**Background**

A university robotics laboratory enters a team in an indoor league for middle-size autonomous soccer robots. It needs field players that find the ball, run to it, carry it and shoot without a human driver. Students build, repair and transport them.

**Goals**

- Travel in any direction without turning first, at 2 m/s or more, and reach 2 m/s from rest in 2 s.
- Keep hold of the ball while braking at 1 m/s².
- Shoot the ball at 4 m/s or more.
- See the floor all round, from 1 m to 8 m away.
- Run the computer for 3 hours in ordinary use, and recharge without dismantling.

**Constraints**

- Volume: 5 robots a year.
- League limits: footprint within 520 x 520 mm, height at most 800 mm, mass at most 40 kg.
- Ball: size 5, 220 mm across, 0.43 kg.
- Supply for motion: 36 V, to suit the laboratory's chargers. Motor rating: 150 W at each driven wheel.
- Floor: indoor carpet, with seams up to 5 mm high.
- Contact: the side wall of the lower body takes a 200 N shove from another robot, on a patch 50 mm high, without lasting damage.
- Safety: one hand-operated stop cuts travel and shooting, and the robot is at rest within 3 m. With covers on, no finger reaches anything above 60 V.
- Cost: materials and bought parts under 4,000 euros a robot.
- Maker: a laboratory workshop for one-off machines. There is no budget for moulds or press tools, and students assemble with hand tools.

---

### What the game asks of the drives

I size the drives at the 40 kg limit. Reaching 2 m/s in 2 s takes 40 N. With three driven wheels, the worst direction puts two thirds of that on one wheel: 27 N × 0.05 m = 1.3 N·m on a 100 mm wheel. A speed of 2 m/s needs 382 rpm.

A 24 V, 150 W brushed motor with a 15:1 planetary gearhead gives 2.1 N·m rated at 505 rpm, which is 2.6 m/s at the rim, and 7.3 N·m peak. On the 36 V supply its duty is held to two thirds. At peak torque, if the wheels grip, two of them push with 2 × 146 N × 0.866 = 253 N. On 35 kg that is about 7 m/s², the jolt that I size the parts for.

### Choosing the layout

| Question | Chosen | Alternative | Why the alternative loses |
|---|---|---|---|
| Travel | three omni wheels | two driven wheels and a castor | cannot move sideways |
| | | four omni wheels | a fourth drive to pay for, and springing to keep all four down |
| Shooting | coil and plunger | air cylinder | a tank to refill |
| | | motor-wound spring | a winding drive and a latch that takes every shot |
| Sight | one camera under a mirror | several cameras | more cameras and picture inputs to buy |
| Energy | sealed lead-acid | lithium | lighter, but dearer; the mass limit allows lead |

Four 12 V, 7 Ah batteries weigh 4 × 2.65 = 10.6 kg. Three in series make 36 V; the fourth feeds the computer. One pair lies on the lowest plate between the motors, the other beside the coil.

### A drum with a tower on it

The lower body is 500 mm across. Guard plate, base plate and main deck have their undersides at 12, 90 and 184 mm. Four M8 studs clamp them over tubes 73 and 89 mm long, so tube length sets the spacing. Sleeved rods carry the computer deck and upper deck, and three M8 legs carry the camera plate. The recess has a radius of 116 mm, 6 mm more than the ball's.

The skirt is 2 mm aluminium, 0.5 mm outside the plates. At a wheel bay it spans 116 mm of rim. There, 200 N on a strip 50 mm high gives 200 × 116 / 4 / 33.3 = 174 MPa, below the sheet's typical yield of 193 MPa but above the guaranteed 160 or so. At 1.5 mm it would be 309 MPa, at 2.5 mm 111 MPa.

### Wheels hung on their gearheads

Each gearhead sinks 4 mm into a 10 mm bracket between guard plate and base plate. This leaves the wheel's middle 37 mm from the gearhead's face. A 4 mm key drives the hub: at 7.3 N·m it carries 1,217 N over 20 × 1.5 mm, or 41 MPa.

An outboard bearing would relieve the shaft, but only 8 mm remain between the wheel's screw heads and the skirt. So the wheel overhangs for now. Standing, 114 N × 47.5 mm = 5.4 N·m tilts the bearing pair, and 6.6 N·m when the outer row of rollers, 10 mm further out, carries the load. That is about all that such a gearhead is made for. Hard driving exceeds it.

### Getting a shot out of 36 V

The coil has 6 ohms and 55 mH. On 36 V it could never draw more than 6 A. Twelve 10 mF capacitors therefore charge in parallel, and relays stack them in series: 833 µF at 420 V. The current then starts to rise at 420 / 0.055 = 7.6 A per ms.

The plunger is nylon in front and steel behind. At rest the steel's full 18 mm section reaches 25.5 mm into the 111 mm coil; after the 80 mm stroke it is 5.5 mm short of the front end.

I estimate a mean pull of 120 N, which does 9.6 J of work. The return spring takes 1.2 J. The remaining 8.4 J on 0.88 kg of plunger and ball gives 4.4 m/s if nothing is lost. But the plunger runs 28 mm before it meets the ball: a dead blow would cost 1.5 J and leave 3.96 m/s.

A missed shot loads the rear buffer with an estimated 1,900 N. Four tie rods in 112 mm spacers hold the coil's cheeks as one frame, so the 111 mm winding is not clamped. Each cheek has two bolts into the base plate.

Two turns of 0.25 mm varnished glass cloth cover the winding. Without them a finger from the ball recess, passing over the front cheek through 19 mm, would touch bare enamelled wire at up to 450 V.

### Holding the ball

A 65 mm tyre on a hinged arm rests on the ball and spins it towards the robot. A torsion spring raises its load from 2.6 to 6 N. With friction of 0.6 the tyre can pull with 3.6 N; its motor gives 0.13 / 0.0325 = 4 N. Two rollers under the base plate let the ball turn.

### Seeing all round

The camera looks up through a clear tube at a turned mirror about 0.7 m above the floor. The mirror's rounded nose shows the near floor, and its cone shows the floor from about 4 m to the horizon. A needle below its centre blocks many reflections from the tube's far wall.

### Pieces for five robots a year

No quantity here pays for a mould, so most shapes come from flat sheet, bar and tube.

| Pieces | Material | Process | What it asks of the shape |
|---|---|---|---|
| Plates and decks | aluminium 5052-H32, 3 to 6 mm | laser, threads tapped in a jig | flat outlines |
| Skirt, trays, panel, screen stand, guard hoop | the same, 1.5 to 4 mm | laser, then rolled or bent | constant thickness, open bends |
| Motor and skirt brackets, arm, pivot blocks | aluminium 6061-T6 | milled | few set-ups |
| Hubs, mirror, tube cap and socket | aluminium 6061-T6 | turned | round forms |
| Plunger halves | PA6, mild steel S235 | turned | a screwed, pinned joint |
| Coil cheeks, bobbin | phenolic laminate, acetal | milled, turned | plain blocks and a sleeve, which also insulate |
| Capacitor cover | PETG | printed | open underside |
| Computer case | acrylic | laser, hood bent hot | cemented edges |
| Circuit boards | FR4 | etched, soldered | shared 100 x 64 mm size, except the two capacitor boards |

Gearmotors, wheels, batteries, camera, computer, touch screen, relay and fasteners are bought.

### Power, stop and wiring

The stop switch has two poles. One breaks the drive feed; the other breaks the coils of the main relay and of the relays that stack the capacitors, so coasting motors can hold none of them in. A thin lead takes this feed from the main relay to the kicker control board. The released main relay lays a 1 ohm resistor across the drives.

Leads pass the base plate and main deck through rubber grommets. The supply to the computer deck parts at one keyed plug. The 420 V leads go down through the main deck under the capacitor cover.

### Building and servicing

1. Drives and lower batteries go onto the guard plate.
2. The base plate follows with the kicker, then upper batteries and boards.
3. Head and tower are built aside, joined to the main deck and lowered on.
4. The remaining wiring, the wheels and the two skirt parts finish it.

A skirt part comes off sideways for wheels and batteries. The side board stacks lift out on carriers, and the upper batteries slide out after them. The computer case slides forward after four screws.

### Check against the brief

| Target | Verdict |
|---|---|
| 520 mm footprint | met: under 505 mm over the screw heads |
| 800 mm height | met: 762 mm |
| 40 kg | met: 35 kg |
| Any direction, 2 m/s | met: 2.6 m/s in the slowest direction |
| 2 m/s in 2 s | met: 1.3 N·m needed, 2.1 rated |
| 36 V, 150 W a wheel | met: three 12 V batteries in series, a 150 W motor on each wheel |
| Ball at 4 m/s | to be tested; 4.4 m/s estimated without loss, 3.96 after a dead blow. A longer nose, nearer the ball, would cut that loss |
| Ball held at 1 m/s² | to be tested |
| View from 1 to 8 m | to be tested |
| Computer for 3 h | to be tested; estimated at 84 Wh × 0.8 / 22 W = 3.05 h, with hardly any margin. A 9 Ah battery of the same case size would give 3.9 h |
| Recharge in place | met: socket on the side panel |
| 5 mm seams | missed sideways: the stud ends clear them at 7 mm up, but a wheel that moves sideways meets them with the rim of its body, 2.5 mm up, before its rollers. It takes wheels whose body stays more than 5 mm up; whether their rollers then climb a seam has to be tested |
| 200 N shove | not shown at the side wheel bays: 174 MPa against a guaranteed 160 or so, which calls for 2.5 mm sheet; to be tested at the rear one, where the skirt's end overlaps the plates by only 2 mm. If it slips off, the seam must move away from the bay |
| One stop for travel and shooting | met for the supply, which it cuts to both; to be tested that no shot can fire while the motors still coast, for the capacitors stay charged. The relays that stack them draw their coil current through the stop's second pole, and so let go even then |
| 5 a year, no moulds or press tools | met: no piece needs either |
| Assembly with hand tools | not shown: clinch nuts, bushes and bobbin are press fits; drawing them in with a screw has to be tried |
| Rest within 3 m | to be tested; about 2 m estimated |
| Fingers and 60 V | met at the coil: a finger that passes over the front cheek from the ball recess, through 19 mm, meets cloth rated for 1 kV, against 450 V from full batteries. Elsewhere to be tested; the cover's slit is 4 mm wide. The circuit must also be checked for pulse voltage that the ribbons could bring to the open kicker control board |
| 4,000 euros | not costed: the parts list has to be priced before release; lead-acid batteries, brushed motors, three wheels and no moulds serve it |

The weak spots still open:

- The gearhead bearings are overloaded in hard driving. It takes a gearhead rated for this overhang, or wheels on bearings of their own.
- The return spring has an estimated fatigue margin of only 1.23. A missed shot squeezes it to 30 mm, close to its solid length of just under 29 mm. A longer rear buffer, with a plunger to match, would ease both.
- At its full 33 W the computer's battery lasts only about 2 hours.
- Drives have no seals beyond the bearing shields. Against carpet fluff they need a felt ring round each shaft's collar.

Next:

1. Check the stop's wiring and the coil's wrap before the capacitors are first charged, and try both before any robot is released.
2. Find the wheels, which the model that follows doesn't have yet, and run them over a 5 mm seam. This holds up release too, but not first trials on flat carpet.

design.py (build123d, millimetres) builds the pieces and their assembly, and ends with product, the parts list, where each made piece names the folder of its shop programs. Its other words: bodies: what moves as one, the first standing still; joins: how the copies of a body hold; joints: a tree, each at 0 in the pose drawn; stops: copies that meet at the end of a range; couples: gears, screws, belts and cables; rolls: how it runs on the floor; springs: their two ends; cables: drawn only; order: each copy with the way it comes from, and how far; show: about six seconds of the product at work; along: threaded on before the wire is fixed; yearly: how many are made in a year; spec: the ratings, loads, sizes and flows of such a product; drives: what moves each axis. Part 1 of 4:

FILE: design.py
"""Three-wheel omnidirectional soccer robot for the middle-size league. Its front is -x, its left side -y."""
from itertools import combinations
from math import acos, asin, atan2, cos, degrees, hypot, radians, sin, sqrt

from build123d import *


# ---------------------------------------------------------------- sizes
# Drum and decks; each _Z is an underside
SKIRT_R, SKIRT_T, SKIRT_Z, SKIRT_H = 250, 2, 12, 182
MOUTH = 25  # half the opening of the skirt, degrees
SEAM = 0.6  # the skirt parts on its right rear bracket, and comes off sideways for a change of batteries
PLATE_R, PLATE_T, DECK_T = 247.5, 5, 3
GUARD_Z, BASE_Z = 12, 90
MAIN_Z, COMPUTER_Z, UPPER_Z, HEAD_Z = 184, 292, 420, 530
COMPUTER_R, COMPUTER_FRONT = 208, -125
UPPER_R, UPPER_FRONT = 140, -85
HEAD_R, HEAD_T = 66, 6
GUARD_TOP, BASE_TOP, HEAD_TOP = GUARD_Z + PLATE_T, BASE_Z + PLATE_T, HEAD_Z + HEAD_T
MAIN_TOP, COMPUTER_TOP, UPPER_TOP = MAIN_Z + DECK_T, COMPUTER_Z + DECK_T, UPPER_Z + DECK_T
BALL_R, BALL_X, RECESS_R = 110, -272, 116
BALL_WALL, BALL_VALVE, BALL_SEAM = 3, 6, (1.5, 0.8)  # seams: width, depth
CORNER_R = 3

# Studs, rods and mast legs
STUD_XY = [(x, side * y) for x, y in ((-140, 113), (170, 145)) for side in (-1, 1)]
STUD_L, STUD_OVER = 190, 10
DECK_ROD_XY = [(x, y) for x in (-105, 105) for y in (-160, 160)]
UPPER_ROD_XY = [(x, y) for x in (-65, 65) for y in (-112, 112)]
STUD_SPACER_D, STUD_SPACER_WALL = 14, 2.5  # tubes on the studs set the plates of the drum apart
SLEEVE_D, SLEEVE_WALL = 10, 0.8  # a rod is steel studding in a sleeve, whose length sets the inner nuts and so the deck
DECK_ROD_L, UPPER_ROD_L, LEG_L, LEG_CIRCLE_R = 130, 150, 135, 55

# Skirt brackets, and the holes in them as (degrees round the drum, depth under the plate)
LUG_W, LUG_DEPTH, LUG_H, LUG_SCREW_IN = 32, 16, 45, 9
LUG_FRONT, LUG_REAR = 149.5, 14  # degrees from astern
LUG_UPPER, LUG_LOWER, LUG_MIDDLE = [(-2.3, 8), (2.3, 8)], [(-2.3, 33), (2.3, 33)], [(0, 33)]

# Wheel drives; each _AT is a distance from the robot's axis
WHEEL_AZIMUTHS = {"A": 240, "B": 120, "C": 0}
WHEEL_R, WHEEL_W, WHEEL_AT, WHEEL_BORE, WHEEL_DISH = 50, 50, 210, 24, 3
ROLLER_R, ROLLER_L, ROLLER_ROW, ROLLERS_A_ROW, ROLLER_PIN = 9, 20, 10, 8, 3
BAY_AT, BAY_W = 180, 108  # cut-outs for the wheels
BRACKET_AT, BRACKET_T, BRACKET_FOOT, BRACKET_HEAD, BRACKET_PITCH = 169, 10, 100, 76, 60
GEAR_SINK, GEAR_POCKET, COUNTERSINK_D = 4, 43, 9  # the gearhead is let into its bracket, close to the wheel
BRACKET_LOW, BRACKET_HIGH = GUARD_TOP - WHEEL_R, BASE_Z - WHEEL_R
GEAR_D, GEAR_L, PILOT_D, PILOT_DEPTH, GEAR_CIRCLE_R = 42, 55.5, 28, 3, 17.5  # face of a 42 mm planetary gearhead
SHAFT_D, SHAFT_L, SHAFT_HOLE, KEY_W, KEY_TOP, KEYWAY_TOP = 12, 32, 18, 4, 7.5, 7.8  # DIN 6885 key 4 x 4
COLLAR_D, COLLAR_L, SHAFT_THREAD, END_WASHER = 15, 7, 12, (16, 2, 4.5)  # a screw in the shaft's end draws the hub onto its collar
MOTOR_D, MOTOR_L, ENCODER_L, GEAR_RATIO = 40, 71, 18, 15
HUB_D, HUB_L, HUB_SEAT, HUB_RELIEF, HUB_PLAY = 42, 51, 25.5, 17, 0.1
GEAR_AT = BRACKET_AT + GEAR_SINK
HUB_AT = GEAR_AT + COLLAR_L
HUB_FLANGE = WHEEL_AT - WHEEL_W / 2 + WHEEL_DISH - HUB_AT
CAP_D, CAP_HOLE, CAP_SCREW_R = 42, 10, 15.5
COUNTERBORE_D, COUNTERBORE_DEPTH = 8, 4.5  # for M4 cap screws

# Batteries, lying on their sides, terminals outward
BATTERY_L, BATTERY_W, BATTERY_H = 151, 94, 65  # 12 V 7 Ah block
LOW_BATTERY_AZIMUTH, LOW_BATTERY_AT, HIGH_BATTERY_X, HIGH_BATTERY_Y = 68, 155, -5, 92
TRAY_T, TRAY_PLAY, TRAY_LIP, TRAY_EAR, TRAY_EAR_W = 1.5, 0.5, 9, 92, 20
TRAY_SCREW_XY, TRAY_END_LIP, TRAY_BACK_LIP = [(-85, 37), (85, 37)], (-40, 23), (20, 68)
TRAY_END, TRAY_BACK = BATTERY_L / 2 + TRAY_PLAY - TRAY_T, BATTERY_W / 2 + TRAY_PLAY - TRAY_T  # where the bends begin
STRAP_W, STRAP_T, STRAP_SLOT = 25, 1.5, (30, 5)

# Kicker
CHEEK_W, CHEEK_T, CHEEK_X, CHEEK_PITCH, CHEEK_R = 70, 16, -90, 38, 2
KICK_Z = BASE_TOP + CHEEK_W / 2
CHEEK_GAP, COIL_D, COIL_L, BOBBIN_PLAY = 112, 62, 111, 0.2  # neither winding nor bobbin is clamped between the cheeks
WRAP_T = 0.5  # two turns of varnished cloth keep fingers off the winding
BOBBIN_D, BOBBIN_SEAT, BOBBIN_PRESS, BOBBIN_BORE = 26, 24, 0.08, 18.4
BUFFER_D, BUFFER_BORE, BUFFER_SEAT, BUFFER_SINK = 44, 28, 44.2, 3  # tube of 70 Shore A
BUFFER_L, REAR_BUFFER_L = 35, 50  # a kick that misses sinks 20 into the rear one; the spring has 21 to give
BOBBIN_L = CHEEK_GAP + 2 * (CHEEK_T - BUFFER_SINK)
PLUNGER_D, NOSE_D, NOSE_L, NYLON_L, STROKE = 18, 36, 13, 134, 80
PLUNGER_THREAD, IRON_STUD, IRON_TAIL, RING_D, RING_T = 10, 20, 13, 42, 4
NYLON_THREAD, NOSE_FLAT, NOSE_RIM, NOSE_R = 23, 4, 3, 22
PIN_D, PIN_L, PIN_IN = 3, 16, 10  # a spring pin locks the two halves; its hole is drilled once they are screwed tight
TOMMY_D, TOMMY_IN = 5, 10  # a bar in this hole holds the iron while nose and nut are tightened
# The return spring presses with 8 N at rest and 22 N at full stroke (200 to 560 MPa), and is solid under 29
SPRING_D, SPRING_WIRE, SPRING_COILS, SPRING_FREE = 22, 1.3, 19, 175
TIE_PITCH, TIE_L, TIE_SPACER_D, TIE_SPACER_WALL = 54, 160, 12, 3  # rods in tubes make one frame of the cheeks, which takes the plunger's blow
SHELF_T, SHELF_UP, SHELF_W, SHELF_EARS = 1.5, 22.5, 44, 68  # a shelf keeps the cables off the plunger's tail
SHELF_LEGS = [9.5, (90, SHELF_T), 153]
SPRING_L = REAR_BUFFER_L + STROKE
IRON_L = BUFFER_L + BOBBIN_L + SPRING_L - NYLON_L
BOBBIN_X = CHEEK_X + BUFFER_SINK
NOSE_X, RING_X = BOBBIN_X - BUFFER_L, BOBBIN_X + BOBBIN_L + SPRING_L

# Ball handler
PIVOT_X, PIVOT_UP, PIVOT_D, PIVOT_L = -95, 12, 6, 80
BLOCK_L, BLOCK_W, BLOCK_H, BLOCK_TAIL, BLOCK_SCREWS = 55, 18, 24, 10, (-37, -17)
BLOCK_Y = (PIVOT_L - BLOCK_W) / 2
ARM_L, ARM_W, ARM_T, ARM_HEEL, ARM_BAR, ARM_CHEEK, ARM_EYE_R, ARM_BLEND = 110, 41, 14, 13, 72, 5, 17, 20
BUSH_D, BUSH_L, BUSH_PRESS = 8, 10, 0.03
STOP_AT, STOP_L, ARM_DROP = 32, 40, 10
ARM_SLOT_W, ARM_SLOT_END = 14, 20  # room for the arm's spring
# A torsion spring on the pivot screw presses with 0.4 N m, which brings the tyre's load on the ball from 2.6 to 6 N
TORSION_WIRE, TORSION_R, TORSION_TURNS, TORSION_PITCH, TORSION_FREE = 1.6, 4.5, 6, 1.7, 60
TORSION_RISE, TORSION_KNEE, TORSION_TOE = 45, 4, 10  # its front leg climbs out of the slot and lies on the arm
TYRE_D, TYRE_W, RIM_D, RIM_WALL, RIM_WEB = 65, 26, 46, 2.5, 10
RIM_KEY_WAY, TYRE_KEY_WAY = (5, 10), (3, 10)  # room for the hexagon key over the set screw: diameter, depth
SPIN_D, SPIN_L, SPIN_PILOT, SPIN_PITCH, SPIN_SHAFT, SPIN_FLAT = 32, 62, 12, 22, 6, 2.5  # face of the handler's gearmotor
PIVOT_Z = MAIN_TOP + PIVOT_UP
TO_BALL = hypot(PIVOT_X - BALL_X, PIVOT_Z - BALL_R)
ARM_ANGLE = degrees(acos((ARM_L**2 + TO_BALL**2 - (BALL_R + TYRE_D / 2) ** 2) / (2 * ARM_L * TO_BALL))
                    - atan2(PIVOT_Z - BALL_R, PIVOT_X - BALL_X))  # the tyre lies on the ball
ARM_LIFT = degrees(asin(PIVOT_UP / hypot(ARM_HEEL, ARM_T / 2)) - atan2(ARM_T / 2, ARM_HEEL)) - ARM_ANGLE  # until the heel meets the deck
STOP_REACH = (PIVOT_UP + (STOP_AT - 1.5) * sin(radians(ARM_ANGLE - ARM_DROP))) / cos(radians(ARM_ANGLE - ARM_DROP))
TORSION_UP = TORSION_R - (TORSION_WIRE + PIVOT_D) / 2  # the coil hangs against the screw
TORSION_TAIL = (PIVOT_UP + (TORSION_UP - TORSION_R - TORSION_WIRE / 2) * cos(radians(ARM_ANGLE))) / sin(radians(ARM_ANGLE))  # down to the deck
TORSION_LEG = ((ARM_T + TORSION_WIRE) / 2 - TORSION_UP + TORSION_R - (TORSION_R + TORSION_KNEE) * (1 - cos(radians(TORSION_RISE)))) / sin(radians(TORSION_RISE))

# Front rollers and ball detectors, placed round the ball
IDLER_D, IDLER_L, IDLER_BORE, IDLER_Z, IDLER_AZIMUTH = 18, 31.5, 6.2, 76, 33
IDLER_AXLE_L, IDLER_SEAT = 40, 8  # the axle's shoulder is let into the post
IDLER_SPAN = IDLER_AXLE_L - IDLER_SEAT
IDLER_AT = sqrt((BALL_R + IDLER_D / 2 + 0.5) ** 2 - (BALL_R - IDLER_Z) ** 2)
POST_L, POST_W, POST_NOSE, POST_SCREWS = 40, 18, 7, (12, 26)
POST_BEVEL = (5, 10)  # along and across: the nose stays 2 clear of the ball
POST_H = 2 * (BASE_Z - IDLER_Z)
SENSOR_AT, SENSOR_AZIMUTH, SENSOR_PITCH = 143, 47, 30

# Bent sheet: the flat legs, and between them (degrees, inside radius)
SHEET_T, PANEL_T, HOOP_T = 2, 3, 4
HOOP_R, HOOP_ARC, HOOP_FOOT = 102, 75, 30
HOOP_LEGS = [HOOP_FOOT, (HOOP_ARC, HOOP_T), 1, (-2 * HOOP_ARC, HOOP_R - HOOP_T), 1, (HOOP_ARC, HOOP_T), HOOP_FOOT]
HOOP_FRONT, HOOP_W, HOOP_SET_BACK, HOOP_KNEE = -238, 14, 16, (2, 14)  # the strip steps forward between these degrees of its arch
HOOP_PAD, HOOP_SCREW = [(-212, 126), (-205, 131), (-180, 131), (-180, 106)], (-190, 117)
PANEL_LEGS, PANEL_W, PANEL_Y = [19, (90, PANEL_T), 8, (29, PANEL_T), 87], 110, -148
PANEL_FUSES, PANEL_TOGGLES, PANEL_LAMP, PANEL_JACK = [(58, -35), (58, 35)], [(18, -19), (18, 33)], (18, -40), (18, 8)
PANEL_FEET, JACK_PINS = [(7, -40), (7, 40)], [(1.5, -2.6), (-3, 0), (1.5, 2.6)]  # pins: 12 V, minus, 36 V
STAND_LEGS, STAND_W, STAND_XY = [23, (105, PANEL_T), 113], 96, (15, 148)
STAND_FEET, SCREEN_UP, VESA = [(9, -36), (9, 36)], 67, 75  # VESA 75
SCREEN_W, SCREEN_H, SCREEN_T, SCREEN_LAMP = 185, 120, 24, (-52, 80)
SHELL_SEAM = (0.6, 0.4)  # where the shells of screen and camera meet: width, depth
PERCH_LEGS, PERCH_W = [15, (90, SHEET_T), 76], 36
PERCH_FEET, PERCH_SCREWS = [(7, -10), (7, 10)], [(40, 0), (62, 0)]

# Computer
CASE_X, CASE_L, CASE_W, CASE_T, CASE_FLOOR_T = 11, 196, 190, 3, 8
CASE_WALL, CASE_SLOPE, CASE_BEND = 105, 30, 3
CASE_R = CASE_BEND + CASE_T
CASE_H, CASE_CUT = CASE_WALL + CASE_R, CASE_SLOPE * sin(radians(45))
HOOD_LEGS = [CASE_WALL, (90, CASE_BEND), CASE_L - 2 * CASE_R - CASE_CUT, (45, CASE_BEND), CASE_SLOPE, (45, CASE_BEND), CASE_WALL - CASE_CUT]
FLOOR_L, FLOOR_W = CASE_L - 2 * CASE_T - 0.6, CASE_W - 2 * CASE_T
FLOOR_SCREW_XY, SIDE_SCREW_X, SIDE_THREAD = [(x, y) for x in (-80, 86) for y in (-55, 55)], (-60, 60), 9
ITX, ITX_XY = 170, [(74.84, 78.65), (51.98, -78.83), (-80.1, 78.65), (-80.1, -78.83)]  # Mini-ITX fixings
FAN_W, FAN_T, FAN_PITCH, FAN_Y, FAN_UP = 50, 10, 40, -55, 68
FAN_SLOTS, VENT_W = [(0, 44), (-8, 40), (8, 40), (-16, 28), (16, 28)], 4  # (offset, length)
VENTS = [(66, z, 40) for z in (26, 34, 42, 50)]  # (x, z, length)
PORT_WINDOW = (52, 0, 62, 164)  # (height, y, high, wide)
CARD_PAD_T = 15  # foam under the hood holds the frame grabber in its slot
GRABBER_Y, RADIO_Y, RADIO_UP, CONTACT_GRIP = 72, -40, 30, 0.04
PORTS_Y, USB_LOW, COM_Y, VGA_Y, D_SUB_UP, D_SUB_OUT = -5, 14, 0, 35, 28, 6  # on the mainboard
CONVERTER_X, CONVERTER_PITCH = 155, 120
STOP_XY = (-2, -110)
STOP_TAG_PITCH = (20, 10)  # two poles: one for the drive rail, one for the coils of the main relay and the capacitors' relays
SPLICE_XY, SPLICE_H = [(-112, -136), (14, -134)], 10  # terminal strips for the handler motor, and for the 12 V behind the panel

# Boards
PCB_T, PCB_L, PCB_W, PCB_HOLE, PCB_INSET, PCB_CORNER = 1.6, 100, 64, 3.2, 5, 2
BANK_L, BANK_W, BANK_INSET, BANK_PITCH, WIRE_HOLE = 88, 92, 4, 93, 2.15  # capacitor boards
SPACER_L, PILLAR_L = 10, 30
SPACER_STUD, PILLAR_STUD, SPACER_THREAD = 6, 8, 7.5
CARRIER_SCREW_XY, CARRIER_EAR = [(-57, 0), (57, 0)], 16  # the side stacks lift out, and the upper batteries slide out after them
SIDE_STACK, REAR_STACK, DECK_STACK = (38, 188), (130, 82), (40, 162)
COVER_XY, COVER_L, COVER_W, COVER_H, COVER_WALL = (42, -5), 96, 192, 68, 2.4
COVER_SCREW_XY, COVER_EAR = [(x, y) for x in (-53, 53) for y in (-70, 70)], 10
COVER_SLIT = (4, 34)  # the two ribbons pass on edge, and no finger does; the pulse leads go down through the deck

# Supply
RELAY_XY, JUNCTION_XY, RELAY_PITCH = (-112, 72), (-112, -72), 44
BATTERY_FUSE_XY, BRANCH_FUSE_XY = (105, 195), (26, -108)  # under the main deck, by each battery's plus; behind the panel
HOLDER_L, HOLDER_H, HOLDER_PITCH = 24, 20, 34  # blade fuse holders
LIMITER_XY, LIMITER_L, LIMITER_H, LIMITER_D = (196, 88), 26, 14, 30
BRAKE_XY, BRAKE_L, BRAKE_W, BRAKE_PITCH = (-100, 0), 50, 16, (39.7, 21.4)  # fixings of a 50 W aluminium-clad resistor
LOOM_XY, LOOM_L, LOOM_W, LOOM_H, LOOM_PITCH, LOOM_POLE = (138, -112), 22, 32, 14, 40, 6  # all that stands on the computer deck unplugs here

# Plugs, from the middle of each board
POWER_PLUGS = {"supply": (37, 13), "motor": (37, -6), "ribbon": (-42, 0)}
CONTROL_PLUGS = {"encoder": (44, 0), "ribbon": (-42, 0), "bus in": (12, -25), "bus out": (28, -25)}
DISCHARGE_PLUGS = {"stack": (40, 13.5), "coil": (40, -9), "control": (-43, 0)}
TRIMMER, TRIMMER_HOLE = (-24, -4), 8  # the handler's speed is set through two decks
HANDLER_PLUGS = {"supply": (42, 12), "motor": (42, -10), "enable": (-43, 0)}
KICKER_PLUGS = {"supply": (37, 14), "bank 1": (6, -25), "bank 2": (29, -25), "discharge": (43, -8), "bus in": (-44, 9), "bus out": (-44, -9),
                "stop": (-20, -25)}
LOGIC_PLUGS = {"supply": (44, 15), "serial": (44, 1), "sense": (44, -14), "enable": (30, -26), "bus": (-44, 14), "left": (-44, -14), "right": (-44, 0)}
BANK_PLUGS = {"ribbon": (0, 40), "plus": (-24, -42), "minus": (24, -42)}

# Vision head
TUBE_D, TUBE_WALL, TUBE_L = 80, 3, 209
TUBE_SEAT, TUBE_SEAT_L, PLUG_D = 75.5, 15, 75.3  # both ends of the tube are bored, and bonded to their plugs
SOCKET_BORE, SOCKET_H, SOCKET_SCREW_R, SOCKET_THREAD = 62, 14, 34, 7.5
TOP_D, TOP_T, TOP_PLUG, STEM_D, STEM_SEAT, STEM_SINK = 84, 5, 10, 19.9, 20, 2
MIRROR_R, MIRROR_RISE, MIRROR_RIM, MIRROR_H, MIRROR_NOSE = 31, 15.5, 3, 35.5, (14, 4.2, 26)  # nose: radius, rise, radius of curvature
NEEDLE_D, NEEDLE_L, NEEDLE_HOLE, NEEDLE_IN, MIRROR_THREAD = 2, 40, 2.1, 8, 16
SHADE_D, SHADE_T, FILM_D, FILM_T, MARKER_D, MARKER_T = 156, 4, 280, 0.5, 195, 3
PAD_W, PAD_T, PAD_R = 25, 4, 55
CAMERA_L, CAMERA_W, CAMERA_H, CAMERA_UP, LENS_D, LENS_L, LENS_RIBS = 40, 36, 66, 16, 30, 42, 30
C_MOUNT = 25.4  # C mount, 1 inch x 32
HEAD_SLOT = (9, 40, 20)  # (y, length, width): passes a BNC plug of 14.5 beside the supply plug
SHADE_Z = HEAD_TOP + TUBE_L + TOP_T
MIRROR_Z = SHADE_Z - TOP_T - TOP_PLUG + STEM_SINK - MIRROR_H

# Cable ways
FRONT_WAY, BACK_WAY, SIGNAL_WAY = (-29, 158), (128, 188), (4, 111)
REAR_WAY, SIDE_WAY = (215, 0), (130, 110)
POWER_WAY = (-108, -28)
PULSE_WAY = (26, COVER_XY[1])  # between the cover and the coil, where no finger reaches
BASE_WAYS = [(x, side * y) for x, y in (FRONT_WAY, BACK_WAY) for side in (-1, 1)] + [POWER_WAY]
MAIN_WAYS = [REAR_WAY, SIDE_WAY, (SIDE_WAY[0], -SIDE_WAY[1]), SIGNAL_WAY, PULSE_WAY]
BASE_GROMMET, DECK_GROMMET, GROMMET_LIP = (20, 25, PLATE_T), (26, 32, DECK_T), 2  # bore, hole, plate
UPPER_WAYS = {44: [(0, 0)]}

# Metric fasteners
PITCH = {3: 0.5, 4: 0.7, 5: 0.8, 6: 1, 8: 1.25, 10: 1.5}
CLEAR = {3: 3.4, 4: 4.5, 5: 5.5, 6: 6.6, 8: 9, 10: 10.5}
NUT = {4: (7, 3.2), 5: (8, 4.7), 8: (13, 6.8)}  # across flats, height
M4_THREAD, M5_THREAD = 10, 13  # depth of blind threads
CLINCH_HOLE, WASHER_T = 6.4, 1  # for M5
EDGE, LEAD = 0.5, 1  # broken edges, lead-in chamfers
SHEET_EDGE = 0.3  # broken edges of the sheets that are too large to tumble
BUSHING_D, BUSHING_HOLE = 12, 12.4  # M12 x 1 neck of fuse holders, charge socket and stop switch

# ---------------------------------------------------------------- places
SIDES = (-1, 1)
FLIP, FRONT = Rot(180, 0, 0), Rot(0, 0, 180)
UP, DOWN = (Align.CENTER, Align.CENTER, Align.MIN), (Align.CENTER, Align.CENTER, Align.MAX)


def radial(azimuth, r, z=0):
    """A place r from the axis whose z points outward and whose y points up."""
    return Rot(0, 0, azimuth) * Plane.YZ.offset(r).location * Pos(0, z, 0)


def circle_xy(r, count, start=0):
    return [(r * cos(radians(start + 360 * k / count)), r * sin(radians(start + 360 * k / count))) for k in range(count)]


def corners(length, width, inset=0):
    return [(i * (length / 2 - inset), j * (width / 2 - inset)) for i in SIDES for j in SIDES]


def on(places, points, z=0):
    """Each of the points on each of the places."""
    return [place * Pos(x, y, z) for place in places for x, y in points]


def level(points, z):
    return [Pos(x, y, z) for x, y in points]


def under(places, by=0):
    """The same places turned over, and lower by so much."""
    return [place * Pos(0, 0, -by) * FLIP for place in places]


def raised(places, by):
    return [place * Pos(0, 0, by) for place in places]


def xy(places):
    return [(place.position.X, place.position.Y) for place in places]


def leg_places(legs, t):
    """Where each flat leg of a bent strip begins, on the face that is the blank's underside."""
    place, places = Location(), []
    for leg in legs:
        if isinstance(leg, tuple):
            centre = leg[1] + t if leg[0] > 0 else -leg[1]
            place = place * Pos(0, 0, centre) * Rot(0, -leg[0], 0) * Pos(0, 0, -centre)
        else:
            places.append(place)
            place = place * Pos(leg, 0, 0)
    return places


LEG_XY = circle_xy(LEG_CIRCLE_R, 3)
LOW_SPACER_L, HIGH_SPACER_L = BASE_Z - GUARD_TOP, MAIN_Z - BASE_TOP
DECK_SLEEVE_L, UPPER_SLEEVE_L = COMPUTER_Z - MAIN_TOP - 2 * NUT[8][1], UPPER_Z - COMPUTER_TOP - 2 * NUT[8][1]
AXLES = [radial(azimuth, 0, WHEEL_R) for azimuth in WHEEL_AZIMUTHS.values()]
BRACKETS, GEAR_FACES, HUBS, WHEELS = (raised(AXLES, r) for r in (BRACKET_AT, GEAR_AT, HUB_AT, WHEEL_AT))
GEAR_SCREW_XY, CAP_SCREW_XY = circle_xy(GEAR_CIRCLE_R, 4, 45), circle_xy(CAP_SCREW_R, 2, 90)
ROLLERS = [Rot(0, 0, 360 / ROLLERS_A_ROW * (k + row / 2) - 90) * Pos(WHEEL_R - ROLLER_R, 0, ROLLER_ROW * (1 - 2 * row)) * Rot(90, 0, 0)
           for row in (0, 1) for k in range(ROLLERS_A_ROW)]
BRACKET_XY = xy(on(BRACKETS, [(side * BRACKET_PITCH / 2, 0) for side in SIDES], BRACKET_T / 2))
BRACKET_TAPS = [Pos(side * BRACKET_PITCH / 2, y, BRACKET_T / 2) * Rot(turn, 0, 0) for y, turn in ((BRACKET_LOW, 90), (BRACKET_HIGH, -90)) for side in SIDES]
HUB_SPIGOT_R = (WHEEL_BORE - HUB_PLAY) / 2

LUG_R = SKIRT_R - SKIRT_T
LUG_SETS = [(side * azimuth, z, holes) for azimuth, z, holes in
            ((LUG_FRONT, BASE_Z, LUG_UPPER + LUG_MIDDLE), (LUG_FRONT, MAIN_Z, LUG_UPPER), (LUG_REAR, MAIN_Z, LUG_UPPER + LUG_LOWER)) for side in SIDES]
LUGS = [Rot(0, 0, azimuth) * Pos(LUG_R, 0, z) for azimuth, z, _ in LUG_SETS]
LUG_XY = xy(on(LUGS, [(-LUG_SCREW_IN, 0)]))
LUG_TAPS = [Pos(-LUG_R, 0, 0) * radial(turn, LUG_R, -depth) for turn, depth in LUG_UPPER + LUG_LOWER + LUG_MIDDLE]
SKIRT_HOLES = [((azimuth + turn), z - depth) for azimuth, z, holes in LUG_SETS for turn, depth in holes]
SKIRT_ARC = (MOUTH - 180, LUG_REAR - degrees(SEAM / 2 / SKIRT_R))
SKIRT_PANEL_ARC = (LUG_REAR + degrees(SEAM / 2 / SKIRT_R), 180 - MOUTH)

LOW_TRAYS = [Rot(0, 0, side * LOW_BATTERY_AZIMUTH - 90) * Pos(0, LOW_BATTERY_AT, GUARD_TOP) for side in SIDES]
HIGH_TRAYS = [Pos(HIGH_BATTERY_X, side * HIGH_BATTERY_Y, BASE_TOP) * Rot(0, 0, 90 - 90 * side) for side in SIDES]
TRAYS = LOW_TRAYS + HIGH_TRAYS
STRAP_XY = [(0, side * (BATTERY_W + STRAP_SLOT[1]) / 2) for side in SIDES]

KICKER = radial(0, 0, KICK_Z)
CHEEKS = [KICKER * Pos(0, 0, CHEEK_X + CHEEK_T) * Rot(0, 180, 0), KICKER * Pos(0, 0, CHEEK_X + CHEEK_T + CHEEK_GAP)]
CHEEK_BOLTS = [Pos(side * CHEEK_PITCH / 2, CHEEK_W / 2, CHEEK_T / 2) * Rot(-90, 0, 0) for side in SIDES]
CHEEK_XY = xy([cheek * bolt for cheek in CHEEKS for bolt in CHEEK_BOLTS])
KICKER_BACK = CHEEK_X + 2 * CHEEK_T + CHEEK_GAP
TIE_XY = [(i * TIE_PITCH / 2, j * TIE_PITCH / 2) for j in (1, -1) for i in SIDES]
NYLON_PIN, IRON_PIN, TOMMY_HOLE = (radial(0, PLUNGER_D / 2, z) for z in (NYLON_L - PIN_IN, -PIN_IN, IRON_L - TOMMY_IN))
SHELF = KICKER * Pos(0, SHELF_UP, KICKER_BACK) * Rot(0, 0, 90)
SHELF_HOLES = [(y - SHELF_UP, x) for x, y in TIE_XY[:2]]
BOBBIN_SHOULDER = CHEEK_T - BUFFER_SINK + BOBBIN_PLAY
BOBBIN_END = [(BOBBIN_BORE / 2, 0), (BOBBIN_SEAT / 2 - EDGE, 0), ((BOBBIN_SEAT + BOBBIN_PRESS) / 2, LEAD), ((BOBBIN_SEAT + BOBBIN_PRESS) / 2, BOBBIN_SHOULDER),
              (BOBBIN_D / 2, BOBBIN_SHOULDER)]

IDLERS = [Pos(BALL_X, 0, IDLER_Z) * Rot(0, 0, side * IDLER_AZIMUTH) * Pos(IDLER_AT, 0, 0) for side in SIDES]
IDLER_AXES = [idler * Rot(-90 * side, 0, 0) for idler, side in zip(IDLERS, SIDES)]
POSTS = raised(IDLER_AXES, -IDLER_SPAN / 2)
POST_TAPS = [Pos(x, side * POST_H / 2, -POST_W / 2) * Rot(-90 * side, 0, 0) for side in SIDES for x in POST_SCREWS]
POST_XY = xy(on(POSTS, [(x, 0) for x in POST_SCREWS], -POST_W / 2))
SENSORS = [Pos(BALL_X, 0, BASE_TOP) * Rot(0, 0, side * SENSOR_AZIMUTH) * Pos(SENSOR_AT, 0, 0) for side in SIDES]
SENSOR_SCREW_XY = circle_xy(SENSOR_PITCH / 2, 2, 90)
RELAY_SCREW_XY = circle_xy(RELAY_PITCH / 2, 2, 90)
POWER_XY = xy(on(level([RELAY_XY, JUNCTION_XY], 0), RELAY_SCREW_XY))
BATTERY_FUSES = [Pos(side * BATTERY_FUSE_XY[0], side * BATTERY_FUSE_XY[1], MAIN_Z) * Rot(0, 0, 90 - 90 * side) * FLIP for side in (1, -1)]
BRANCH_FUSES = [Pos(side * BRANCH_FUSE_XY[0], BRANCH_FUSE_XY[1], COMPUTER_TOP) * Rot(0, 0, 90 - 90 * side) for side in SIDES]
LIMITER, BRAKE, LOOM = Pos(*LIMITER_XY, BASE_TOP), Pos(*BRAKE_XY, GUARD_TOP) * Rot(0, 0, 90), Pos(*LOOM_XY, COMPUTER_TOP)
HOLDER_SCREW_XY, BRAKE_SCREW_XY = circle_xy(HOLDER_PITCH / 2, 2), corners(*BRAKE_PITCH)[::3]
LOOM_SCREW_XY = [(-LOOM_L / 2, side * LOOM_PITCH / 2) for side in SIDES]
STRIPS = [Pos(*point, z) for point, z in zip(SPLICE_XY, (MAIN_TOP, COMPUTER_TOP))]

PCB_XY, BANK_XY = corners(PCB_L, PCB_W, PCB_INSET), corners(BANK_L, BANK_W, BANK_INSET)
CARRIERS = [Pos(SIDE_STACK[0], side * SIDE_STACK[1], BASE_TOP) * FRONT for side in SIDES]
MOTOR_STACKS = raised(CARRIERS, DECK_T) + [Pos(REAR_STACK[0], -REAR_STACK[1], BASE_TOP) * Rot(0, 0, -90)]
FIRING_STACK, LOGIC_STACK = Pos(*REAR_STACK, BASE_TOP) * Rot(0, 0, 90), Pos(*DECK_STACK, MAIN_TOP)
STACKS = MOTOR_STACKS + [FIRING_STACK, LOGIC_STACK]
FIRST_BOARD, SECOND_BOARD = SPACER_L, SPACER_L + PCB_T + PILLAR_L
COVER = Pos(*COVER_XY, MAIN_TOP)
BANKS = [COVER * Rot(0, 0, 90 - 90 * side) * Pos(0, BANK_PITCH / 2, 0) for side in SIDES]  # their pulse terminals meet in the middle

BLOCKS = [Pos(PIVOT_X, side * BLOCK_Y, MAIN_TOP) for side in SIDES]
BLOCK_XY = xy(on(BLOCKS, [(x, 0) for x in BLOCK_SCREWS]))
PIVOT = Pos(PIVOT_X, 0, PIVOT_Z) * Rot(0, ARM_ANGLE, 0) * Plane(origin=(0, 0, 0), x_dir=(-1, 0, 0), z_dir=(0, 1, 0)).location
ARM = PIVOT * Pos(0, 0, -ARM_W / 2)
SPINDLE, SPIN_FACE = PIVOT * Pos(ARM_L, 0, 0), ARM * Pos(ARM_L, 0, 0)
SPIN_SCREW_XY = circle_xy(SPIN_PITCH / 2, 2, 90)
STOP_HOLE = Pos(STOP_AT, ARM_T / 2, ARM_W / 2) * Rot(-90, 0, 0)
RIM_SET_SCREW = Pos(RIM_D / 2, 0, 0) * Rot(0, 90, 0)
HOOP_SPAN = leg_places(HOOP_LEGS, HOOP_T)[-1].position.X + HOOP_FOOT
HOOP = Pos(HOOP_FRONT, HOOP_SPAN / 2, MAIN_TOP) * Rot(0, 0, -90)
HOOP_XY = LUG_XY[2:4] + [(HOOP_SCREW[0], side * HOOP_SCREW[1]) for side in SIDES]
HOOP_HOLES = [(HOOP_SPAN / 2 - y, x - HOOP_FRONT) for x, y in HOOP_XY if y > 0]
HOOP_PAD_XY = [(HOOP_SPAN / 2 - y, x - HOOP_FRONT) for x, y in HOOP_PAD]

CASE = Pos(CASE_X, 0, COMPUTER_TOP)
HOOD = CASE * Pos(-CASE_L / 2, 0, 0) * Plane(origin=(0, 0, 0), x_dir=(0, 0, 1), z_dir=(1, 0, 0)).location
FAN_XY = [(FAN_UP + x, -FAN_Y + y) for x, y in corners(FAN_PITCH, FAN_PITCH)]
FLOOR_TAPS = [Pos(x, side * FLOOR_W / 2, CASE_FLOOR_T / 2) * Rot(-90 * side, 0, 0) for side in SIDES for x in SIDE_SCREW_X]
MAINBOARD = CASE * Pos(0, 0, CASE_FLOOR_T + SPACER_L)
CONVERTER = Pos(CONVERTER_X, 0, COMPUTER_TOP)
CONVERTER_SCREW_XY = circle_xy(CONVERTER_PITCH / 2, 2, 90)
PANEL = Pos(0, PANEL_Y, COMPUTER_TOP) * Rot(0, 0, -90)
PANEL_FACE = leg_places(PANEL_LEGS, PANEL_T)[-1]
STAND = Pos(*STAND_XY, COMPUTER_TOP) * Rot(0, 0, 90)
STAND_FACE = leg_places(STAND_LEGS, PANEL_T)[-1]
VESA_XY = [(SCREEN_UP + x, y) for x, y in corners(VESA, VESA)]
SCREEN = STAND * STAND_FACE * Pos(SCREEN_UP, 0, 0) * FLIP
FOOT_XY = xy(on([PANEL], PANEL_FEET) + on([STAND], STAND_FEET))

PERCH = Pos(0, -CAMERA_W / 2 + SHEET_T + PERCH_LEGS[0], HEAD_TOP) * Rot(0, 0, -90)
PERCH_FACE = leg_places(PERCH_LEGS, SHEET_T)[-1]
CAMERA = Pos(0, 0, HEAD_TOP + CAMERA_UP)
CAMERA_TAPS = [CAMERA.inverse() * place for place in under(on([PERCH * PERCH_FACE], PERCH_SCREWS, SHEET_T))]
SOCKET_XY = circle_xy(SOCKET_SCREW_R, 3, 60)

# Plain holes by diameter, and tapped holes by thread
GUARD_HOLES = {CLEAR[8]: STUD_XY, CLEAR[5]: BRACKET_XY}
GUARD_TAPS = {4: xy(on(LOW_TRAYS, TRAY_SCREW_XY)), 3: xy(on([BRAKE], BRAKE_SCREW_XY))}
BASE_HOLES = {CLEAR[8]: STUD_XY, CLEAR[5]: BRACKET_XY + LUG_XY[:2], BASE_GROMMET[1]: BASE_WAYS,
              CLEAR[4]: POST_XY + xy(on(SENSORS, SENSOR_SCREW_XY) + on(CARRIERS, PCB_XY))}
BASE_DRILLED = {CLINCH_HOLE: CHEEK_XY}
BASE_TAPS = {4: xy(on(HIGH_TRAYS, TRAY_SCREW_XY) + on(CARRIERS, CARRIER_SCREW_XY) + on([LIMITER], RELAY_SCREW_XY)) + POWER_XY, 3: xy(on(STACKS[2:4], PCB_XY))}
CARRIER_TAPS, TRIMMER_XY = {3: PCB_XY}, xy(on([FIRING_STACK], [TRIMMER]))
MAIN_HOLES = {CLEAR[8]: STUD_XY + DECK_ROD_XY, CLEAR[5]: HOOP_XY + LUG_XY[4:], CLEAR[4]: BLOCK_XY, TRIMMER_HOLE: TRIMMER_XY, DECK_GROMMET[1]: MAIN_WAYS}
MAIN_TAPS = {3: xy(on([LOGIC_STACK], PCB_XY) + on(BANKS, BANK_XY) + on([COVER], COVER_SCREW_XY) + on(BATTERY_FUSES, HOLDER_SCREW_XY) + STRIPS[:1])}
COMPUTER_HOLES = {CLEAR[8]: DECK_ROD_XY + UPPER_ROD_XY, CLEAR[4]: FOOT_XY, CLEAR[3]: xy(on([CASE], FLOOR_SCREW_XY)), TRIMMER_HOLE: TRIMMER_XY}
COMPUTER_TAPS = {3: xy(on([CONVERTER], CONVERTER_SCREW_XY) + on(BRANCH_FUSES, HOLDER_SCREW_XY) + on([LOOM], LOOM_SCREW_XY) + STRIPS[1:])}
UPPER_HOLES = {CLEAR[8]: UPPER_ROD_XY + LEG_XY, BUSHING_HOLE: [STOP_XY], **UPPER_WAYS}
HEAD_HOLES, HEAD_DRILLED = {CLEAR[8]: LEG_XY}, {CLEAR[3]: SOCKET_XY}
HEAD_TAPS = {3: xy(on([PERCH], PERCH_FEET))}
FLOOR_THREADS = {3: FLOOR_SCREW_XY + ITX_XY}
PANEL_HOLES = {BUSHING_HOLE: PANEL_FUSES + [PANEL_JACK], 6.2: PANEL_TOGGLES, 5.1: [PANEL_LAMP]}


# ---------------------------------------------------------------- features that several pieces share
def through(*tables):
    """Holes along z, by diameter."""
    for table in tables:
        for d, points in table.items():
            with Locations(*points):
                Hole(d / 2)


def holes_at(places, d, depth):
    with Locations(*places):
        Hole(d / 2, depth)


def tapped(places, d, depth):
    """Blind threads, drilled three pitches deeper."""
    holes_at(places, d, depth)
    holes_at(places, d - PITCH[d], depth + 3 * PITCH[d])


def half_section(points):
    """The half section of a round piece, from (radius, z)."""
    with BuildSketch(Plane.XZ) as section:
        with BuildLine():
            Polyline(*points, close=True)
        make_face()
    return section.sketch


def strip_section(legs, t):
    """The section of a bent strip, in the XZ plane."""
    place = Location()
    point = lambda where, z: ((where * Pos(0, 0, z)).position.X, (where * Pos(0, 0, z)).position.Z)
    with BuildSketch(Plane.XZ) as section:
        with BuildLine():
            Line(point(place, 0), point(place, t))
            for leg in legs:
                if isinstance(leg, tuple):
                    middle, end = (place * leg_places([(leg[0] * share, leg[1]), 0], t)[0] for share in (0.5, 1))
                    for z in (0, t):
                        ThreePointArc(point(place, z), point(middle, z), point(end, z))
                else:
                    end = place * Pos(leg, 0, 0)
                    for z in (0, t):
                        Line(point(place, z), point(end, z))
                place = end
            Line(point(place, 0), point(place, t))
        make_face()
    return section.sketch


def drum_outline(trays=()):
    """A plate of the drum with its ball recess; those that carry battery trays have wheel bays and strap slots."""
    with BuildSketch() as outline:
        with Locations(FRONT):
            Circle(PLATE_R)
        with Locations(Pos(BALL_X, 0) * FRONT):
            Circle(RECESS_R, mode=Mode.SUBTRACT)
        if trays:
            with PolarLocations(BAY_AT, len(AXLES)):
                Rectangle(PLATE_R, BAY_W, align=(Align.MIN, Align.CENTER), mode=Mode.SUBTRACT)
        fillet(outline.vertices().filter_by(lambda v: abs(v.Y) > 1), CORNER_R)
        for place in on(trays, STRAP_XY):
            with Locations(Pos(0, 0, -place.position.Z) * place):
                RectangleRounded(*STRAP_SLOT, 1, mode=Mode.SUBTRACT)
    return outline.sketch


def deck_outline(r, front):
    """A round deck, cut off straight in front."""
    with BuildSketch() as outline:
        with Locations(FRONT):
            Circle(r)
        with Locations((front, 0)):
            Rectangle(r, 2 * r, align=(Align.MAX, Align.CENTER), mode=Mode.SUBTRACT)
        fillet(outline.vertices().filter_by(lambda v: abs(v.Y) > 1), CORNER_R)
    return outline.sketch


def break_rim(plate):
    """Chamfers the outline of a plate on both faces."""
    chamfer([edge for face in plate.faces().filter_by(Plane.XY) for edge in face.outer_wire().edges()], SHEET_EDGE)


def threaded_end(d, length):
    """From the tip of a thread over its relief to the foot of the shoulder, as (radius, distance from the tip)."""
    root, relief = d / 2 - 0.7 * PITCH[d], 2 * PITCH[d]
    return [(root, 0), (d / 2, d / 2 - root), (d / 2, length - relief), (root, length - relief), (root, length)]


def shell_seam(length, width, r, z):
    """A groove round a box with rounded corners."""
    with BuildSketch(Plane.XY.offset(z)) as seam:
        Rectangle(length + 2, width + 2)
        RectangleRounded(length - 2 * SHELL_SEAM[1], width - 2 * SHELL_SEAM[1], r - SHELL_SEAM[1], mode=Mode.SUBTRACT)
    extrude(seam.sketch, SHELL_SEAM[0], mode=Mode.SUBTRACT)


def disc(d, t, hole=0):
    with BuildPart() as part:
        with BuildSketch():
            Circle(d / 2)
            if hole:
                Circle(hole / 2, mode=Mode.SUBTRACT)
        extrude(amount=t)
    return part.part


def tube(d, wall, length):
    return disc(d, length, d - 2 * wall)


def bare_board(length, width, fixings):
    with BuildPart() as part:
        with BuildSketch():
            RectangleRounded(length, width, PCB_CORNER)
        extrude(amount=PCB_T)
        through({PCB_HOLE: fixings})
    return part.part


# ---------------------------------------------------------------- frame
def make_guard_plate():
    with BuildPart() as part:
        extrude(drum_outline(LOW_TRAYS), PLATE_T, dir=(0, 0, 1))
        break_rim(part)
        through(GUARD_HOLES, GUARD_TAPS)
    return part.part


def make_base_plate():
    with BuildPart() as part:
        extrude(drum_outline(HIGH_TRAYS), PLATE_T, dir=(0, 0, 1))
        break_rim(part)
        through(BASE_HOLES, BASE_DRILLED, BASE_TAPS)
    return part.part


def make_main_deck():
    with BuildPart() as part:
        extrude(drum_outline(), DECK_T, dir=(0, 0, 1))
        break_rim(part)
        through(MAIN_HOLES, MAIN_TAPS)
    return part.part


def make_computer_deck():
    with BuildPart() as part:
        extrude(deck_outline(COMPUTER_R, COMPUTER_FRONT), DECK_T, dir=(0, 0, 1))
        break_rim(part)
        through(COMPUTER_HOLES, COMPUTER_TAPS)
    return part.part


def make_upper_deck():
    with BuildPart() as part:
        extrude(deck_outline(UPPER_R, UPPER_FRONT), DECK_T, dir=(0, 0, 1))
        through(UPPER_HOLES)
    return part.part


def make_lower_stud_spacer():
    return tube(STUD_SPACER_D, STUD_SPACER_WALL, LOW_SPACER_L)


def make_upper_stud_spacer():
    return tube(STUD_SPACER_D, STUD_SPACER_WALL, HIGH_SPACER_L)


def make_deck_sleeve():
    return tube(SLEEVE_D, SLEEVE_WALL, DECK_SLEEVE_L)


def make_upper_sleeve():
    return tube(SLEEVE_D, SLEEVE_WALL, UPPER_SLEEVE_L)


def skirt_holes(start, end):
    return [(azimuth, z) for azimuth, z in SKIRT_HOLES if start < azimuth < end]


def skirt(start, end):
    """The wall of the drum between two azimuths."""
    with BuildPart() as part:
        revolve(Rot(0, 0, start) * half_section([(LUG_R, 0), (SKIRT_R, 0), (SKIRT_R, SKIRT_H), (LUG_R, SKIRT_H)]), Axis.Z, end - start)
        chamfer(part.faces().filter_by(GeomType.CYLINDER).edges(), SHEET_EDGE)  # brushed by hand on the flat blank, before it is rolled
        holes_at([radial(azimuth, SKIRT_R, z - SKIRT_Z) for azimuth, z in skirt_holes(start, end)], CLEAR[4], 2 * SKIRT_T)
    return part.part


def make_skirt():
    return skirt(*SKIRT_ARC)


def make_skirt_panel():
    return skirt(*SKIRT_PANEL_ARC)


def make_skirt_bracket():
    with BuildPart() as part:
        with BuildSketch():
            Rectangle(LUG_DEPTH, LUG_W, align=(Align.MAX, Align.CENTER))
            with Locations((-LUG_R, 0)):
                Circle(LUG_R, mode=Mode.INTERSECT)
        extrude(amount=-LUG_H)
        tapped([Pos(-LUG_SCREW_IN, 0, 0)], 5, M5_THREAD)
        tapped(LUG_TAPS, 4, M4_THREAD)
    return part.part


def make_battery_tray():
    lip = strip_section([TRAY_T, (90, TRAY_T), TRAY_LIP], TRAY_T)
    with BuildPart() as part:
        with BuildSketch():
            with Locations((0, BATTERY_W / 2)):
                Rectangle(2 * (TRAY_END - TRAY_T), BATTERY_W / 2 + TRAY_BACK - TRAY_T, align=(Align.CENTER, Align.MAX))
                Rectangle(2 * TRAY_EAR, TRAY_EAR_W, align=(Align.CENTER, Align.MAX))
        extrude(amount=TRAY_T)
        for side in SIDES:
            extrude(Pos(side * (TRAY_END - TRAY_T), sum(TRAY_END_LIP) / 2) * Rot(0, 0, 90 - 90 * side) * lip, (TRAY_END_LIP[1] - TRAY_END_LIP[0]) / 2, both=True)
            extrude(Pos(side * sum(TRAY_BACK_LIP) / 2, TRAY_T - TRAY_BACK) * Rot(0, 0, -90) * lip, (TRAY_BACK_LIP[1] - TRAY_BACK_LIP[0]) / 2, both=True)
        through({CLEAR[4]: TRAY_SCREW_XY})
    return part.part

# ---------------------------------------------------------------- wheel drives
def make_motor_bracket():
    with BuildPart() as part:
        with BuildSketch():
            Polygon((-BRACKET_FOOT / 2, BRACKET_LOW), (BRACKET_FOOT / 2, BRACKET_LOW), (BRACKET_HEAD / 2, BRACKET_HIGH), (-BRACKET_HEAD / 2, BRACKET_HIGH),
                  align=None)
        extrude(amount=BRACKET_T)
        Hole(SHAFT_HOLE / 2)
        holes_at([FLIP], GEAR_POCKET, GEAR_SINK)
        holes_at([FLIP], PILOT_D, GEAR_SINK + PILOT_DEPTH)
        with Locations(Pos(0, 0, GEAR_SINK) * FLIP):
            Cone(PILOT_D / 2, PILOT_D / 2 + EDGE, EDGE, align=DOWN, mode=Mode.SUBTRACT)
        with Locations(*level(GEAR_SCREW_XY, BRACKET_T)):
            CounterSinkHole(CLEAR[4] / 2, COUNTERSINK_D / 2, counter_sink_angle=90)
        tapped(BRACKET_TAPS, 5, M5_THREAD)
    return part.part


def make_wheel_hub():
    with BuildPart() as part:
        revolve(half_section([(SHAFT_D / 2 + EDGE, 0), (HUB_D / 2 - EDGE, 0), (HUB_D / 2, EDGE), (HUB_D / 2, HUB_FLANGE), (HUB_SPIGOT_R, HUB_FLANGE),
                              (HUB_SPIGOT_R, HUB_L - LEAD), (HUB_SPIGOT_R - LEAD, HUB_L), (HUB_RELIEF / 2, HUB_L), (HUB_RELIEF / 2, HUB_SEAT),
                              (SHAFT_D / 2, HUB_SEAT), (SHAFT_D / 2, EDGE)]), Axis.Z)
        Box(KEYWAY_TOP, KEY_W, HUB_SEAT, align=(Align.MIN, Align.CENTER, Align.MIN), mode=Mode.SUBTRACT)
        holes_at(level(CAP_SCREW_XY, 0), 4, HUB_FLANGE)
    return part.part


def make_wheel_cap():
    with BuildPart() as part:
        Cylinder(CAP_D / 2, DECK_T, align=UP)
        through({CAP_HOLE: [(0, 0)], CLEAR[4]: CAP_SCREW_XY})
    return part.part


def make_omni_wheel():
    """The moulded body with the steel pins of its rollers."""
    with BuildPart() as part:
        Cylinder(WHEEL_R - 2.5, WHEEL_W)
        fillet(part.edges().filter_by(GeomType.CIRCLE), 4.5)
        through({WHEEL_BORE: [(0, 0)], CLEAR[4]: CAP_SCREW_XY})
        holes_at([Pos(0, 0, WHEEL_W / 2), FLIP * Pos(0, 0, WHEEL_W / 2)], CAP_D + 2, WHEEL_DISH)
        with Locations(*ROLLERS):
            Cylinder(ROLLER_R + 0.6, ROLLER_L + 0.6, mode=Mode.SUBTRACT)
            Cylinder(ROLLER_PIN / 2, ROLLER_L + 2)
    return part.part


def make_omni_roller():
    end = sqrt(WHEEL_R**2 - (ROLLER_L / 2) ** 2) - WHEEL_R + ROLLER_R
    with BuildPart() as part:
        with BuildSketch(Plane.XZ):
            with BuildLine():
                Polyline((end, -ROLLER_L / 2), (ROLLER_PIN / 2 + 0.1, -ROLLER_L / 2), (ROLLER_PIN / 2 + 0.1, ROLLER_L / 2), (end, ROLLER_L / 2))
                ThreePointArc((end, ROLLER_L / 2), (ROLLER_R, 0), (end, -ROLLER_L / 2))
            make_face()
        revolve(axis=Axis.Z)
    return part.part


def make_gearhead():
    with BuildPart() as part:
        revolve(half_section([(8, 2.5), (PILOT_D / 2 - 0.02, 2.5), (PILOT_D / 2 - 0.02, 0), (GEAR_D / 2, 0), (GEAR_D / 2, -GEAR_L), (7.5, -GEAR_L),
                              (7.5, 3 - GEAR_L), (17, 3 - GEAR_L), (17, -20), (14, -20), (14, -2), (8, -2)]), Axis.Z)
        holes_at(level(GEAR_SCREW_XY, 0), 4, 10)
    return part.part


def make_gearhead_bearing():  # size 6001
    return disc(28, 8, SHAFT_D + 0.06)


def make_gearhead_shaft():  # with its key and planet carrier
    with BuildPart() as part:
        revolve(half_section([(0, SHAFT_L), (SHAFT_D / 2 - 0.5, SHAFT_L), (SHAFT_D / 2 - 0.01, SHAFT_L - 0.5), (SHAFT_D / 2 - 0.01, COLLAR_L), (COLLAR_D / 2, COLLAR_L),
                              (COLLAR_D / 2, -1.9), (SHAFT_D / 2 - 0.01, -1.9), (SHAFT_D / 2 - 0.01, -19.1), (8, -19.1), (8, -21),
                              (16.5, -21), (16.5, 4 - GEAR_L), (5, 4 - GEAR_L), (5, -38), (0, -38)]), Axis.Z)
        with Locations((0, 0, SHAFT_L - 12)):
            Box(KEY_TOP, KEY_W - 0.04, 20, align=(Align.MIN, Align.CENTER, Align.CENTER))
        holes_at([Pos(0, 0, SHAFT_L)], 4, SHAFT_THREAD)
    return part.part


def make_drive_motor():
    with BuildPart() as part:
        revolve(half_section([(3.03, 2), (7.5, 2), (7.5, 0), (MOTOR_D / 2, 0), (MOTOR_D / 2, -MOTOR_L), (3.03, -MOTOR_L),
                              (3.03, 12 - MOTOR_L), (16, 12 - MOTOR_L), (16, -7), (3.03, -7)]), Axis.Z)
        with Locations(*[(x, MOTOR_D / 2 - 2, 6 - MOTOR_L) for x in (-6, 6)]):
            Box(2.8, 10, 0.8)
    return part.part


def make_drive_rotor():  # with the sun pinion
    with BuildPart() as part:
        revolve(half_section([(0, 16), (4.5, 16), (4.5, 5), (3, 5), (3, -7.2), (15.5, -7.2), (15.5, 12.2 - MOTOR_L), (3, 12.2 - MOTOR_L),
                              (3, -12 - MOTOR_L), (0, -12 - MOTOR_L)]), Axis.Z)
    return part.part


def make_wheel_encoder():
    with BuildPart() as part:
        with BuildSketch():
            Circle(15)
            Rectangle(30, 26, align=(Align.CENTER, Align.MIN))
        extrude(amount=-ENCODER_L)
        holes_at([Location()], 8, 14)
    return part.part


# ---------------------------------------------------------------- kicker
def make_coil_cheek():
    with BuildPart() as part:
        with BuildSketch():
            RectangleRounded(CHEEK_W, CHEEK_W, CHEEK_R)
        extrude(amount=CHEEK_T)
        through({BOBBIN_SEAT: [(0, 0)], CLEAR[5]: TIE_XY})
        holes_at([Pos(0, 0, CHEEK_T)], BUFFER_SEAT, BUFFER_SINK)
        holes_at(CHEEK_BOLTS, CLEAR[5], CHEEK_W)
    return part.part


def make_bobbin():
    with BuildPart() as part:
        revolve(half_section(BOBBIN_END + [(r, BOBBIN_L - z) for r, z in reversed(BOBBIN_END)]), Axis.Z)
    return part.part


def make_solenoid_coil():
    return disc(COIL_D, COIL_L, BOBBIN_D)


def make_coil_wrap():
    return tube(COIL_D + 2 * WRAP_T, WRAP_T, COIL_L)


def make_buffer():
    return disc(BUFFER_D, BUFFER_L, BUFFER_BORE)


def make_rear_buffer():
    return disc(BUFFER_D, REAR_BUFFER_L, BUFFER_BORE)


def make_tie_spacer():
    return tube(TIE_SPACER_D, TIE_SPACER_WALL, CHEEK_GAP)


def make_return_spring():  # the room that its coils take
    return disc(SPRING_D, SPRING_L, SPRING_D - 2 * SPRING_WIRE)


def make_nylon_rod():
    with BuildPart() as part:
        with BuildSketch(Plane.XZ):
            with BuildLine():
                Polyline((NOSE_FLAT, -NOSE_L), (0, -NOSE_L), (0, NYLON_L), (PLUNGER_D / 2 - EDGE, NYLON_L), (PLUNGER_D / 2, NYLON_L - EDGE),
                         (PLUNGER_D / 2, 0), (NOSE_D / 2, 0), (NOSE_D / 2, -NOSE_RIM))
                RadiusArc((NOSE_D / 2, -NOSE_RIM), (NOSE_FLAT, -NOSE_L), NOSE_R)
            make_face()
        revolve(axis=Axis.Z)
        tapped([Pos(0, 0, NYLON_L)], PLUNGER_THREAD, NYLON_THREAD)
        holes_at([NYLON_PIN], PIN_D, PLUNGER_D)
    return part.part


def make_iron_plunger():
    front = [(r, z - IRON_STUD) for r, z in threaded_end(PLUNGER_THREAD, IRON_STUD)] + [(PLUNGER_D / 2 - EDGE, 0), (PLUNGER_D / 2, EDGE)]
    tail = [(r, IRON_L + IRON_TAIL - z) for r, z in threaded_end(PLUNGER_THREAD, IRON_TAIL)] + [(PLUNGER_D / 2 - EDGE, IRON_L), (PLUNGER_D / 2, IRON_L - EDGE)]
    with BuildPart() as part:
        revolve(half_section([(0, -IRON_STUD), *front, *reversed(tail), (0, IRON_L + IRON_TAIL)]), Axis.Z)
        holes_at([IRON_PIN], PIN_D, PLUNGER_D)
        holes_at([TOMMY_HOLE], TOMMY_D, PLUNGER_D)
    return part.part


def make_stop_ring():
    return disc(RING_D, RING_T, CLEAR[PLUNGER_THREAD])


def make_cable_shelf():
    with BuildPart() as part:
        extrude(strip_section(SHELF_LEGS, SHELF_T), SHELF_W / 2, both=True)
        Box(SHELF_LEGS[0], SHELF_EARS, SHELF_T, align=(Align.MIN, Align.CENTER, Align.MIN))
        through({CLEAR[5]: SHELF_HOLES})
    return part.part


# ---------------------------------------------------------------- ball handler
def make_pivot_block():
    with BuildPart() as part:
        with Locations((BLOCK_TAIL, 0, 0)):
            Box(BLOCK_L, BLOCK_W, BLOCK_H, align=(Align.MAX, Align.CENTER, Align.MIN))
        holes_at([Pos(0, 0, PIVOT_UP) * Rot(90, 0, 0)], PIVOT_D, BLOCK_W)
        with Locations(*[(x, 0, BLOCK_H) for x in BLOCK_SCREWS]):
            CounterBoreHole(CLEAR[4] / 2, COUNTERBORE_D / 2, COUNTERBORE_DEPTH)
    return part.part


def arm_outline():
    """A flat bar that flares into the eye for the motor."""
    with BuildSketch() as outline:
        with BuildLine():
            eye = CenterArc((ARM_L, 0), ARM_EYE_R, -105, 210)
            Polyline(eye @ 1, (ARM_BAR + 4, ARM_T / 2), (-ARM_HEEL, ARM_T / 2), (-ARM_HEEL, -ARM_T / 2), (ARM_BAR + 4, -ARM_T / 2), eye @ 0)
        make_face()
        fillet(outline.vertices().filter_by(lambda v: abs(v.X - ARM_BAR - 4) < 0.01), ARM_BLEND)
    return outline.sketch


def make_handler_arm():
    with BuildPart() as part:
        extrude(arm_outline(), ARM_W, dir=(0, 0, 1))
        with Locations((ARM_BAR, 0, ARM_CHEEK)):
            Box(ARM_L, ARM_L, ARM_W, align=(Align.MIN, Align.CENTER, Align.MIN), mode=Mode.SUBTRACT)
        through({BUSH_D: [(0, 0)], SPIN_PILOT: [(ARM_L, 0)], CLEAR[3]: [(ARM_L + x, y) for x, y in SPIN_SCREW_XY]})
        holes_at([STOP_HOLE], 4, ARM_T)
        with BuildSketch(Plane.XZ):
            with Locations((-ARM_HEEL, ARM_W / 2)):
                SlotOverall(2 * (ARM_HEEL + ARM_SLOT_END), ARM_SLOT_W)
        extrude(amount=ARM_T, both=True, mode=Mode.SUBTRACT)
    return part.part
